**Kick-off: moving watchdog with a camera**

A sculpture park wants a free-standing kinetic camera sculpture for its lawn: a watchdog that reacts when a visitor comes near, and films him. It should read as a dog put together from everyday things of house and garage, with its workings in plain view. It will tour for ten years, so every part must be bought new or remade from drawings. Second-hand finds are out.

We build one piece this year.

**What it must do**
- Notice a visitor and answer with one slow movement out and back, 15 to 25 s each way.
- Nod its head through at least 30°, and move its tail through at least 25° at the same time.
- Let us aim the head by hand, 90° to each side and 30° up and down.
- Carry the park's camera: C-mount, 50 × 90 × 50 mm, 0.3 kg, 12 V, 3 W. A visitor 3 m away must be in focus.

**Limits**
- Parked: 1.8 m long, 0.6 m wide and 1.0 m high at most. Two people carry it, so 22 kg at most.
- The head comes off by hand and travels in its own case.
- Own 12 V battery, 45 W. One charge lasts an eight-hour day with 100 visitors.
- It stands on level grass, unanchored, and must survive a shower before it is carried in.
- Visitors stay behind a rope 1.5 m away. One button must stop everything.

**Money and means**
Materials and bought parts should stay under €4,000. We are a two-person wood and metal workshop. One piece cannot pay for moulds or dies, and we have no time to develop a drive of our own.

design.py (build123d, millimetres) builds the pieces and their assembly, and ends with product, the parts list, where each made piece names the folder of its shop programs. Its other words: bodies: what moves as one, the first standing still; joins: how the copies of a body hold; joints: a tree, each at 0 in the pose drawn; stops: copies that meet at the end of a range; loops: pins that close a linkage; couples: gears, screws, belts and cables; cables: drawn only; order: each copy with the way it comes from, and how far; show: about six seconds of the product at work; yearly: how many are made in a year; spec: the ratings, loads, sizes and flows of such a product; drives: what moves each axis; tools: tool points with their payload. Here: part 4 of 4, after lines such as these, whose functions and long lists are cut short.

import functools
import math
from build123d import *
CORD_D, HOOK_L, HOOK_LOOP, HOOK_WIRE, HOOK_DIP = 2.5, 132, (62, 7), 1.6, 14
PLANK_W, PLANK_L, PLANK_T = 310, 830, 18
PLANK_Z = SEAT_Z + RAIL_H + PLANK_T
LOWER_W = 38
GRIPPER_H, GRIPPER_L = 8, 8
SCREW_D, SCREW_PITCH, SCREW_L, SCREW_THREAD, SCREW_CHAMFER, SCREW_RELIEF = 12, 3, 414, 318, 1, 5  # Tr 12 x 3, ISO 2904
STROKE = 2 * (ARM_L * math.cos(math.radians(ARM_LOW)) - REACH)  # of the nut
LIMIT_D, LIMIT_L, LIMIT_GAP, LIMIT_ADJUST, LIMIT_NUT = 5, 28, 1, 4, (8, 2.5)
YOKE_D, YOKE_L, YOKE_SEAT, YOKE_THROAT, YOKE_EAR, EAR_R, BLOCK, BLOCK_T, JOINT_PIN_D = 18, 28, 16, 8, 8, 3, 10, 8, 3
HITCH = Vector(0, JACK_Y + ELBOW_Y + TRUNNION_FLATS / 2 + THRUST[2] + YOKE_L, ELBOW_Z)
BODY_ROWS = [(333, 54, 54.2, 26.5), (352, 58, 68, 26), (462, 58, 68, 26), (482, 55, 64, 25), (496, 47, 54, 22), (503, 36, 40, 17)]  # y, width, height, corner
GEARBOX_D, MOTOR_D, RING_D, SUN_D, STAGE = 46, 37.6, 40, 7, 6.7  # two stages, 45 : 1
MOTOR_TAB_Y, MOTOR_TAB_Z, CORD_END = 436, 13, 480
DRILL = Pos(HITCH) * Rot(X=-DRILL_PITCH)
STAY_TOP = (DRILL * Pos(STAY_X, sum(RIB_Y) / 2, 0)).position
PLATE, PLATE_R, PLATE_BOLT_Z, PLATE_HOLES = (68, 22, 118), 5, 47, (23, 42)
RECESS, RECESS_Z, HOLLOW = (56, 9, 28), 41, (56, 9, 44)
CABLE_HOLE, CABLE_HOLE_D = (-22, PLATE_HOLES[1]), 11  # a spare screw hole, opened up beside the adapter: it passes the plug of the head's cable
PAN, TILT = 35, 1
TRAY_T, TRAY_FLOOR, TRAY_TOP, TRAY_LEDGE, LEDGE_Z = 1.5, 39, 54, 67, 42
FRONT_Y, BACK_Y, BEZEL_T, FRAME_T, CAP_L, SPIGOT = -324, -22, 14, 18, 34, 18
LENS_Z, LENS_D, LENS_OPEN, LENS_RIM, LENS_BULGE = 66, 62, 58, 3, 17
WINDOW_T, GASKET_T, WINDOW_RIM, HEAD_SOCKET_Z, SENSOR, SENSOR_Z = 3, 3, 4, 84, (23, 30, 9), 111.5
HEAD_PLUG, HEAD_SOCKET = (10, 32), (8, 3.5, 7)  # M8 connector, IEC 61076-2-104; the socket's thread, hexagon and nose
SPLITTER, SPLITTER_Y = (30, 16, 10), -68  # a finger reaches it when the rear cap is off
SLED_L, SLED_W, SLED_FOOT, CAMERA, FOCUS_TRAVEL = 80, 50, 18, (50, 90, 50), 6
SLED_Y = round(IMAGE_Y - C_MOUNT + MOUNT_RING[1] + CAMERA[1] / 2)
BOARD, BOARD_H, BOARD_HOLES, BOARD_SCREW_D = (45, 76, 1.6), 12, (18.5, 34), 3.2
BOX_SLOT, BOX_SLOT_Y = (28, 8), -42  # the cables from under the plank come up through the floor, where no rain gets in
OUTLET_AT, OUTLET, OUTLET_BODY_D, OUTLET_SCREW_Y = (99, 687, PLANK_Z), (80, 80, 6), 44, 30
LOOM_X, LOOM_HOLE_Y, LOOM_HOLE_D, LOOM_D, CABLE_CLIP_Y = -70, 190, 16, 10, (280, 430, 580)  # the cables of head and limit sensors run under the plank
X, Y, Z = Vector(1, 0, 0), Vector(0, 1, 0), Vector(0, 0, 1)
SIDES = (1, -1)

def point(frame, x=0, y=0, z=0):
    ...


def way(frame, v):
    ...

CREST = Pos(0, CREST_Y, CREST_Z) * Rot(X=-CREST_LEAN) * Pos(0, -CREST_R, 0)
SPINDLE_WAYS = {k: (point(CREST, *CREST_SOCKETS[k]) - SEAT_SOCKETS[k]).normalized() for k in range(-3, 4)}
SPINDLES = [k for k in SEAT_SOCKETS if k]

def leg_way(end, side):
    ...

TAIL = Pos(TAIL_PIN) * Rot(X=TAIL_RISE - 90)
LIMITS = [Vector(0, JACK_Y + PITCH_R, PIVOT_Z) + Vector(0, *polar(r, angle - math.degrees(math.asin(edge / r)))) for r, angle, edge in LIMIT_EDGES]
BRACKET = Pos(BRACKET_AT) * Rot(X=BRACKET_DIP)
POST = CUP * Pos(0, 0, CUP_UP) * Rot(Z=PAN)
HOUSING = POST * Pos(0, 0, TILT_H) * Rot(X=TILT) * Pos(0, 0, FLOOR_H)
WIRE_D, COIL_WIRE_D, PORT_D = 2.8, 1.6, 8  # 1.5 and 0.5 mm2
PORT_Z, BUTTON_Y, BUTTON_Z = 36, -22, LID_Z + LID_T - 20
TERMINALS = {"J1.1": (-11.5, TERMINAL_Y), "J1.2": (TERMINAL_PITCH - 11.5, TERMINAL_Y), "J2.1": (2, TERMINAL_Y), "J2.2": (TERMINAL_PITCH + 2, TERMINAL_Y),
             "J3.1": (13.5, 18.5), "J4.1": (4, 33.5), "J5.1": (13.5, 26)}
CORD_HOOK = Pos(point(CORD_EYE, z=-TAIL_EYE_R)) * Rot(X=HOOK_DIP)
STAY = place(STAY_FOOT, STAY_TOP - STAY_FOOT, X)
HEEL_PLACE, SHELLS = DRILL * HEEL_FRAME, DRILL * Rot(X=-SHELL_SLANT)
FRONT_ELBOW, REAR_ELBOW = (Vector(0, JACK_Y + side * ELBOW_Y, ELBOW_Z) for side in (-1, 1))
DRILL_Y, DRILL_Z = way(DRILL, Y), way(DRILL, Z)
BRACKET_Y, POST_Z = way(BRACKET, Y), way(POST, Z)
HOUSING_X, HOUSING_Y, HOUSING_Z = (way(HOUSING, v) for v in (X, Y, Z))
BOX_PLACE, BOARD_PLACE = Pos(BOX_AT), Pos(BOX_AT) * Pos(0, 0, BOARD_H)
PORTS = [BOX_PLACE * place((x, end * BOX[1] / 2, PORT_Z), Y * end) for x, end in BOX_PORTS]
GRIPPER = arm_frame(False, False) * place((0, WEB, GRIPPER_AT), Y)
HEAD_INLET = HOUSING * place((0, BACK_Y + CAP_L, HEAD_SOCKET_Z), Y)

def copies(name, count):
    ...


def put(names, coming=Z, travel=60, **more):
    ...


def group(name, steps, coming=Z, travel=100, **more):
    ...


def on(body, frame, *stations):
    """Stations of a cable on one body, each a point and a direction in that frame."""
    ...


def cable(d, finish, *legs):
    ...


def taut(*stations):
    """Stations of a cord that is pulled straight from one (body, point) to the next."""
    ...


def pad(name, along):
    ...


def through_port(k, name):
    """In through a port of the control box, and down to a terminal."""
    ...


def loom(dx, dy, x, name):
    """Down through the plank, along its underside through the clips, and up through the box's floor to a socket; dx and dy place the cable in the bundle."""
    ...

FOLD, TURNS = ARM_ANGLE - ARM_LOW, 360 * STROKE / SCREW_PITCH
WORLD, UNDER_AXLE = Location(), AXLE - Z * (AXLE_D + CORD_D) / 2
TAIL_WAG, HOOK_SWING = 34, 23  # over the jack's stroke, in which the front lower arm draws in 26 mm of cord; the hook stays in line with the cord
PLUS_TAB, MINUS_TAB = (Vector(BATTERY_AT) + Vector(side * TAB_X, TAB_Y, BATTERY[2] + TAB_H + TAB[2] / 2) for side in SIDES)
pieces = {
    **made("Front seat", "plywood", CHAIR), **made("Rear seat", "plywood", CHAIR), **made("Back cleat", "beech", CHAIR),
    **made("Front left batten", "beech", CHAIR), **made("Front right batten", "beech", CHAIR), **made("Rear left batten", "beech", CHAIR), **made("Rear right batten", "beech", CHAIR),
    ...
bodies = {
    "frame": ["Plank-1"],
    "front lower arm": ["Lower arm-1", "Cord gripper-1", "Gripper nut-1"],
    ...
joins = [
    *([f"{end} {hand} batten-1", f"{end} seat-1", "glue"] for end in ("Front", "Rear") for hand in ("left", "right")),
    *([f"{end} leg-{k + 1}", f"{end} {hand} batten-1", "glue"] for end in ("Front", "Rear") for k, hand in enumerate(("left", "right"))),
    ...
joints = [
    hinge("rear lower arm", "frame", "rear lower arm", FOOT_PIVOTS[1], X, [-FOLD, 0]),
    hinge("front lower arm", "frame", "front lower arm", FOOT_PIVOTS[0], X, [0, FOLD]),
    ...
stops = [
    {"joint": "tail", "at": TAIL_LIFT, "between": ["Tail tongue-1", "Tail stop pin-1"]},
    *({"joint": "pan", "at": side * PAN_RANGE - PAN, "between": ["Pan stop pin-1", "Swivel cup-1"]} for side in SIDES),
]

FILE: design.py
loops = [
    {"between": ["nut", "neck"], "at": FRONT_ELBOW, "axis": X},
    {"between": ["nut", "front lower arm"], "at": FRONT_ELBOW, "axis": X},
    *({"between": ["joint block", "screw"], "at": HITCH + X * side * BLOCK / 2, "axis": X} for side in SIDES),
    {"between": ["stay tube", "drill"], "at": STAY_TOP, "axis": X},
]
couples = [
    {"follows": "carrier", "drive": "spindle", "ratio": STAGE, "between": ["First carrier-1", "Drill spindle-1"], "unit": True},
    {"follows": "rotor", "drive": "carrier", "ratio": STAGE, "between": ["Motor rotor-1", "First carrier-1"], "unit": True},
    {"follows": "nut", "drive": "screw", "ratio": SCREW_PITCH / 360, "between": ["Nut trunnion-1", "Lead screw-1"]},
    {"follows": "front lower arm", "drive": "rear lower arm", "ratio": -1, "between": ["Lower arm-1", "Lower arm-2"]},
    {"follows": "neck", "drive": "saddle", "ratio": 1, "between": ["Upper arm-1", "Upper arm-2"]},
    {"follows": "tail", "drive": "front lower arm", "ratio": TAIL_WAG / FOLD, "cable": True},  # the tail's weight keeps the cord taut
    *({"follows": f"{hand} wheel", "drive": "skate.slide", "between": [wheel, "Track strip-1"], "friction": True} for hand, wheel in zip(("left", "right"), copies("Wheel", 2))),
]
# The ratings are the drive unit's. The board runs it at half speed, and backs off when the current rises by 0.08 A within a second:
# that is 0.02 N m, 19 N on the screw, and 120 N on a finger between the arms, 25 mm from their pivots.
# The clutch, pinned on its lowest notch (0.5 N m, 380 to 490 N on the greased screw), guards only the mechanism. The jack is open, so visitors stand out of its reach.
drives = [{"joint": "spindle", "by": ["Motor can-1", "Motor rotor-1"], "rated": 1.5, "peak": 5, "speed": 2400}]
show = [{"move": {"pan": -PAN, "tilt": 15}, "seconds": 1}, {"move": {"spindle": TURNS, "cord hook": -HOOK_SWING}, "seconds": 2.5, "steady": True},
        {"move": {"spindle": 0, "cord hook": 0}, "seconds": 2.5, "steady": True}, {"move": {"pan": 0, "tilt": 0}, "seconds": 1}]

# Supply: one 12 V rail from the 7 Ah battery, the only source, through a 10 A fuse and the main relay (40 A); 5 V, 20 mA from U1 on the board.
# The main relay's coil is bridged to the fused plus on its socket and returns through the stop button, which so cuts everything.
# Drill motor, 0.55 ohm: 1.5 A running, 3.4 A when its clutch slips, 22 A stalled. The H-bridge Q3 to Q6 (35 A) ramps it up and down and caps its draw at 3 A, so that it stalls before the clutch slips, which is left for jolts and for a failed cap; J2 (24 A), 1.5 mm2, the keyed plug (25 A) and the white cord.
# The drill's trigger is unwired and its pack is empty; silicone seals both to the shells.
# Limit sensors, 10 mA each: J3 and J5. Each feeds the driver of one upper transistor, so that the end of the stroke, a lost sensor or a broken lead stops that direction.
# Camera, 0.25 A, and presence sensor, 10 mA: J4, behind the board's 0.5 A fuse; the white cable (12 V, ground, signal), the head's plug and the splitter. The video leaves by radio.
# To charge the battery, its two receptacles are changed for the charger's.
cables = [
    cable(WIRE_D, "red plastic", on("frame", WORLD, (PLUS_TAB, -Y), (PLUS_TAB - Y * 5, -Y), ((-156, 670, 541), X), ((-143, 684, 541), Y), ((-128, 760, 532), (0.1, 1, -0.5)), ((-122, 787, 499), (0.1, 0.6, -0.8)), ((-109, 800, 487), X))),
    cable(WIRE_D, "red plastic", on("frame", WORLD, ((-100, 792, 484), -Y), ((-114, 777, 484), -X), ((-132, 760, 486), -Y), ((-132, 747, 486), -Y))),
    cable(WIRE_D, "red plastic", on("frame", WORLD, ((-132, 697, 487), -Y), ((-132, 662, 497), (0, -1, 0.4)), ((-117, 645, 508), X)), through_port(0, "J1.1")),
    cable(WIRE_D, "blue plastic", on("frame", WORLD, (MINUS_TAB, -Y), (MINUS_TAB - Y * 5, -Y), ((-190, 664, 530), (1, 0, -0.6)), ((-150, 646, 493), (1, -0.3, 0)), ((-113, 634, 503), (1, 0, 0.4))), through_port(1, "J1.2")),
    cable(COIL_WIRE_D, "brown plastic", on("frame", WORLD, ((-146, 747, 490), Y), ((-130, 772, 505), (1, 0.2, 0.3)), ((-111, 776, 513), X)), on("frame", PORTS[2], (Z * 5, -Z), (-Z * 5, -Z)),
          on("frame", BOX_PLACE, ((-6, -10, PORT_Z), -Y), ((-3, BUTTON_Y, BUTTON_Z), Z))),
    cable(COIL_WIRE_D, "blue plastic", on("frame", BOX_PLACE, ((3, BUTTON_Y, BUTTON_Z), -Z)), pad("J1.2", -Z)),
    *(cable(WIRE_D, finish, on("frame", BOARD_PLACE, ((*TERMINALS[name], BOARD[2]), (0, -1, 1))),
            on("frame", BOX_PLACE, ((x, BOX_SLOT_Y - 2, BOARD_H - 4), -Z), ((x, BOX_SLOT_Y - 2, -PLANK_T), -Z), ((x + 12, y, -29), X)),
            on("frame", Pos(OUTLET_AT), ((-math.sqrt((OUTLET_BODY_D / 2) ** 2 - 16), 4 * side, -24), X)))
      for name, finish, x, y, side in (("J2.1", "red plastic", -6, -30, 1), ("J2.2", "black plastic", -2, -35, -1))),
    *(cable(3, "black plastic", on("frame", Pos(at - X * (LOWER_W / 2 + LIMIT_GAP + LIMIT_L)), ((0, 0, 0), -X), ((-15, 10, -10), (-0.1, 1, -1))), loom(2.3, dy, 11, name))
      for at, dy, name in zip(LIMITS, (1.7, -1.7), ("J3.1", "J5.1"))),
    cable(5, "white plastic", on("frame", Pos(OUTLET_AT), ((0, 26, 19), Y), ((1, 56, 27), (0, 1, 0.5)), ((-4, 84, 54), (-0.4, 0.3, 1))),
          on("drill", DRILL, ((0, BODY_ROWS[-1][0] + 5, 0), -Y), ((0, CORD_END, 0), -Y))),
    *(cable(2, finish, on("drill", DRILL, ((0, CORD_END, side), -Y), ((0, MOTOR_TAB_Y, MOTOR_TAB_Z * side), -Y))) for side, finish in zip(SIDES, ("brown plastic", "blue plastic"))),
    cable(5, "white plastic", on("head", HEAD_INLET, (Z * (HEAD_SOCKET[1] + HEAD_PLUG[1]), Z)),
          on("neck", WORLD, ((-52, -30, 927), (0.1, 1, -0.07)), ((-27, 10, 871), (0.1, -0.07, -1))),
          on("neck", BRACKET * Pos(CABLE_HOLE[0], 0, CABLE_HOLE[1]), ((3, -32, 24), -Z), ((0, RECESS[1] - PLATE[1], 0), Y), ((0, 0, 0), Y), ((-6, 20, -22), -Z), ((-11, 20, -103), -Z)),
          on("frame", WORLD, ((-38, 60, 570), (0, -0.1, -1)), ((-48, 84, 506), (-0.2, 0.7, -0.7)), ((LOOM_X - 2, LOOM_HOLE_Y - 20, PLANK_Z + 18), Y)), loom(-2, 0, 6.5, "J4.1")),
    cable(3, "black plastic", on("head", HEAD_INLET, (-Z * 10, -Z)), on("head", HOUSING, ((25, -80, HEAD_SOCKET_Z), -Y), ((25, -105, 58), -Z), ((0, SPLITTER_Y + 2, TRAY_T + SPLITTER[2] - 3), -Z))),
    cable(3, "black plastic", on("head", HOUSING, ((0, SLED_Y + CAMERA[1] / 2 + 8, LENS_Z), Y), ((-8, SPLITTER_Y - SPLITTER[1] / 2 + 3, TRAY_T + SPLITTER[2] / 2), Y))),
    cable(2, "black plastic", on("head", HOUSING, ((0, FRONT_Y - BEZEL_T, SENSOR_Z), Y), ((0, FRONT_Y + FRAME_T, SENSOR_Z), Y), ((8, SLED_Y + CAMERA[1] / 2, 100), Y),
                                 ((8, SPLITTER_Y - SPLITTER[1] / 2 + 3, TRAY_T + SPLITTER[2] / 2), Y))),
    # The tail's cord: its free end hangs over the plank's edge; from the gripper it runs through the rear arm and under the skate's axle to the hook
    cable(CORD_D, "dark grey fabric", on("frame", WORLD, ((0, -10, 450), (0, 0.2, 1)), ((0, 6, 486), (0, 1, 0.7))), on("front lower arm", GRIPPER, (Z * GRIPPER_H, -Z), (-Z * GRIPPER_L, -Z))),
    cable(CORD_D, "dark grey fabric", taut(("front lower arm", point(GRIPPER, z=-GRIPPER_L)), ("drill", UNDER_AXLE), ("cord hook", point(CORD_HOOK, y=-HOOK_L)))),
]

order = [
    put("Rear seat-1"), put("Back cleat-1", -Z), put(["Rear left batten-1", "Rear right batten-1"], -Z),
    *(put(name, leg_way("rear", side)) for name, side in zip(copies("Rear leg", 2), SIDES)), put("Stump-1", SPINDLE_WAYS[0]),
    *(put(name, SPINDLE_WAYS[k]) for name, k in zip(copies("Back spindle", 6), SPINDLES)), put("Top rail-1", SPINDLE_WAYS[1] + SPINDLE_WAYS[-1] + SPINDLE_WAYS[3] + SPINDLE_WAYS[-3]),
    put("Rail block-1", way(CREST, -Z)), put("Block screw-1", way(CREST, -Z)),
    put(copies("Rail", 2)), put(copies("Rail screw", 8)[4:]),
    *group("front half", [put("Front seat-1"), put(["Front left batten-1", "Front right batten-1"], -Z), *(put(name, leg_way("front", side)) for name, side in zip(copies("Front leg", 2), SIDES))], -Z),
    put(copies("Rail screw", 8)[:4]),
    *group("deck", [put("Plank-1"), put(copies("Cable clip", 3), -Z), put("Track strip-1"), put(copies("Foot shim", 2)), *group("jack", [
        put("Foot plate-1"), put(copies("Foot cheek", 2)), put(copies("Foot bolt", 2)),
        *group("front lower arm", [put("Lower arm-1"), put("Cord gripper-1", way(GRIPPER, Z)), put("Gripper nut-1", way(GRIPPER, -Z)), put("Foot bush-1", X)], -Y), put("Foot rivet-1", X),
        *group("rear lower arm", [put("Lower arm-2"), put("Foot bush-2", X)], Y), put("Foot rivet-2", X),
        *group("jack top", [put("Saddle-1"), put("Saddle pad-1"),
                            *group("neck arm", [put("Upper arm-1"), *group("adapter", [put("Adapter-1"), put(copies("Adapter nut", 2), BRACKET_Y)], -Y), put(copies("Adapter pin", 2), X), put("Saddle bush-1", X)], -Y),
                            put("Saddle rivet-1", X),
                            *group("rear upper arm", [put("Upper arm-2"), put("Saddle bush-2", X)], Y), put("Saddle rivet-2", X)]),
        put(["Nut trunnion-1", "Plain trunnion-1"], X), put(copies("Trunnion clip", 2), Z, 20),
        put(["Thrust bearing seat-2", "Thrust bearing race-2"], path=[-Y * 15, X * 60]), put("Preload washer-1", X), put("Thrust sleeve-1", X),
        put("Lead screw-1", Y, SCREW_L, lead=SCREW_PITCH, at=REAR_ELBOW), put("Sleeve pin-1", X), put(["Thrust bearing seat-1", "Thrust bearing race-1"], Y)]),
        put(copies("Foot washer", 2), -Z), put(copies("Foot nut", 2), -Z),
        *group("limits", [put("Limit bracket-1"), put(copies("Limit sensor", 2), -X), put(copies("Limit nut", 4)[:2], X), put(copies("Limit nut", 4)[2:], -X)], -X), put(copies("Limit bracket screw", 2))]),
    put(copies("Plank bolt", 4)), put(copies("Plank nut", 4), -Z),
    *group("drill", [
        put("Right shell-1"),
        *group("drive unit", [put(["Gearbox case-1", "Clutch ring-1", "Spindle bearing-1", "Drill spindle-1", "First carrier-1", "Motor rotor-1", "Motor can-1"]), put(["Chuck-1", "Chuck jaws-1"], -DRILL_Y),
                              put("Chuck screw-1", -DRILL_Y), put("Clutch lock screw-1", -DRILL_Z)], X),
        put(["Trigger switch-1", "Cord grommet-1"], X), put("Left shell-1", X), put(copies("Shell screw", 5), X), put("Drill pack-1", way(HEEL_PLACE, Z)),
        put("Skate-1", -DRILL_Z), put(copies("Skate screw", 4), -DRILL_Z), put("Axle-1", X, 120),
        *(step for k, side in enumerate(SIDES) for step in (
            *group(f"wheel {k + 1}", [put(f"Wheel-{k + 1}"), put([f"Wheel bearing {ring}-{2 * k + 1}" for ring in ("inner", "outer")], -X * side), put(f"Wheel spacer-{k + 1}", X * side),
                                      put([f"Wheel bearing {ring}-{2 * k + 2}" for ring in ("inner", "outer")], X * side)], X * side),
            put(f"Axle washer-{k + 1}", X * side), put(f"Axle nut-{k + 1}", X * side))),
        *group("stay bracket", [put("Stay bracket-1"), put("Stay pin-1", -X)], X), put(copies("Stay bracket screw", 2), X),
        *group("drive rod", [put("Joint block-1"), put("Screw yoke-1", -Y), put("Joint pin-1", X), put("Joint pin-2", -X), put("Rod yoke-1", DRILL_Y), put("Joint pin-3", DRILL_Z), put("Joint pin-4", -DRILL_Z),
                             put("Drive rod-1", DRILL_Y), put("Rod pin-1", DRILL_Z)], -DRILL_Y)], path=[Y * 25, Z * 420]),
    put("Yoke pin-1", X),
    *group("stay", [put("Stay rod-1"), put("Stay piston-1", way(STAY, Z)), put("Stay grip-1", way(STAY, -Z), 100), put("Stay tube-1", way(STAY, Z), 180), put("Stay head-1", way(STAY, Z)),
                    put("Stay foot-1", -Z), put("Stay bolt-1", X), put("Stay nut-1", -X)], X, 35),
    put(copies("Stay foot screw", 2), -Z), put("Stay washer-1", X), put("Stay head screw-1", X),  # with thread locker
    *group("bracket", [put("Wall plate-1"), put("Bracket tube-1", -BRACKET_Y), put("Swivel cup-1", -BRACKET_Y), put(copies("Tube pin", 2), POST_Z), put("Cable bush-1", -BRACKET_Y),
                       *group("post", [put("Swivel post-1"), put("Pan stop pin-1", way(POST, Y))], POST_Z),
                       put("Pan washer-1", -POST_Z), put("Pan screw-1", -POST_Z), put("Pan lock screw-1", -BRACKET_Y)], -BRACKET_Y, 30),
    put(copies("Plate screw", 2), -BRACKET_Y),
    *group("head", [
        put("Tray-1"), put(copies("Tray nut", 4), HOUSING_Z), put("Cradle-1", -HOUSING_Z), put(copies("Cradle screw", 4), -HOUSING_Z),
        *group("camera", [put("Sled-1"), put(copies("Sled nut", 2), HOUSING_Z), put("Camera-1", HOUSING_Z), put("Camera screw-1", -HOUSING_Z)], HOUSING_Z), put(copies("Sled screw", 2), -HOUSING_Z),
        put("Splitter-1", HOUSING_Z),
        *group("front frame", [put("Front frame-1"), put(copies("Bezel insert", 2), -HOUSING_Y), put("Sensor sleeve-1", -HOUSING_Y), put("Housing seal-1", HOUSING_Y),
                               *(put(name, -HOUSING_Y, 80) for name in ("Lens gasket-1", "Lens-1", "Window-1", "Gasket-1", "Bezel-1", copies("Bezel screw", 2), "Presence sensor-1"))], -HOUSING_Y),
        # Camera and sensor are plugged in, the sled is slid into focus and clamped from below; then the hood slides on from behind
        put("Hood-1", HOUSING_Y, 420),
        *group("rear cap", [put("Rear cap-1"), put(["Head socket-1", "Head plug-1"], HOUSING_Y), put("Socket nut-1", -HOUSING_Y), put("Housing seal-2", -HOUSING_Y)], HOUSING_Y),
        put(copies("Hood screw", 4), -HOUSING_Z)], HOUSING_Z),
    put("Tilt bolt-1", HOUSING_X), put("Tilt nut-1", -HOUSING_X),
    {"put": ["Collar-1"], "in_place": "tied"},  # sewn
    put("Collar end-1", X + Z), put("Lead-1", X), put("Collar keeper-1", -POST_Z, 40), put("Lead eyelet-1", X), put("Snap hook-1", X), {"put": ["Tag ring-1"], "in_place": "opened"},
    put("Control box-1"), put(copies("Box screw", 2)), put("Control board-1"), put(copies("Board screw", 4)), put(copies("Box grommet", 2), -Y), put("Coil wire grommet-1", Y),
    *group("lid", [put("Box lid-1"), put("Stop button-1"), put("Button nut-1", -Z), put("Lid gasket-1", -Z)]), put(copies("Lid screw", 4)),
    put(["Relay socket-1", "Main relay-1"]), put("Fuse holder-1"), put(["Outlet-1", "Plug-1"]), put(copies("Fitting screw", 5)),
    put("Battery tray-1", -X), put(copies("Battery tray bolt", 2)), put(copies("Battery tray washer", 2), -Z), put(copies("Battery tray nut", 2), -Z),
    put("Battery-1"), put(copies("Terminal boot", 2), -Y, 20), *group("strap", [put("Battery strap-1"), put("Battery pad-1", -Z, 100)]), put(copies("Strap screw", 4)),
    *group("fork", [put("Tail fork-1"), put("Tail stop pin-1", X)], SPINDLE_WAYS[0], 60),
    *group("tail", [put("Tail-1"), put("Tail tongue-1", way(TAIL, -Z)), put("Cord eye-1", way(TAIL, -Y))], way(TAIL, Z)), put("Tail pin-1", X, 15),
    {"put": ["Cord hook-1"], "in_place": "opened"},
]

product = {
    "name": "Kinetic camera sculpture",
    "yearly": 1,
    "pieces": pieces, "bodies": bodies, "joins": joins, "joints": joints, "stops": stops, "loops": loops, "couples": couples, "drives": drives, "cables": cables, "order": order, "show": show,
    "tools": [{"on": "Sled-1", "at": point(HOUSING, 0, SLED_Y, LENS_Z), "payload_kg": 0.3}],
    "spec": {"grams": 17000, "volts": 12, "watts": 45, "size": [1580, 505, 912],
             "work": [{"drive": "spindle", "by": "motor", "out": "nut", "travel": round(STROKE), "newtons": 20, "rated": 500}]},
}
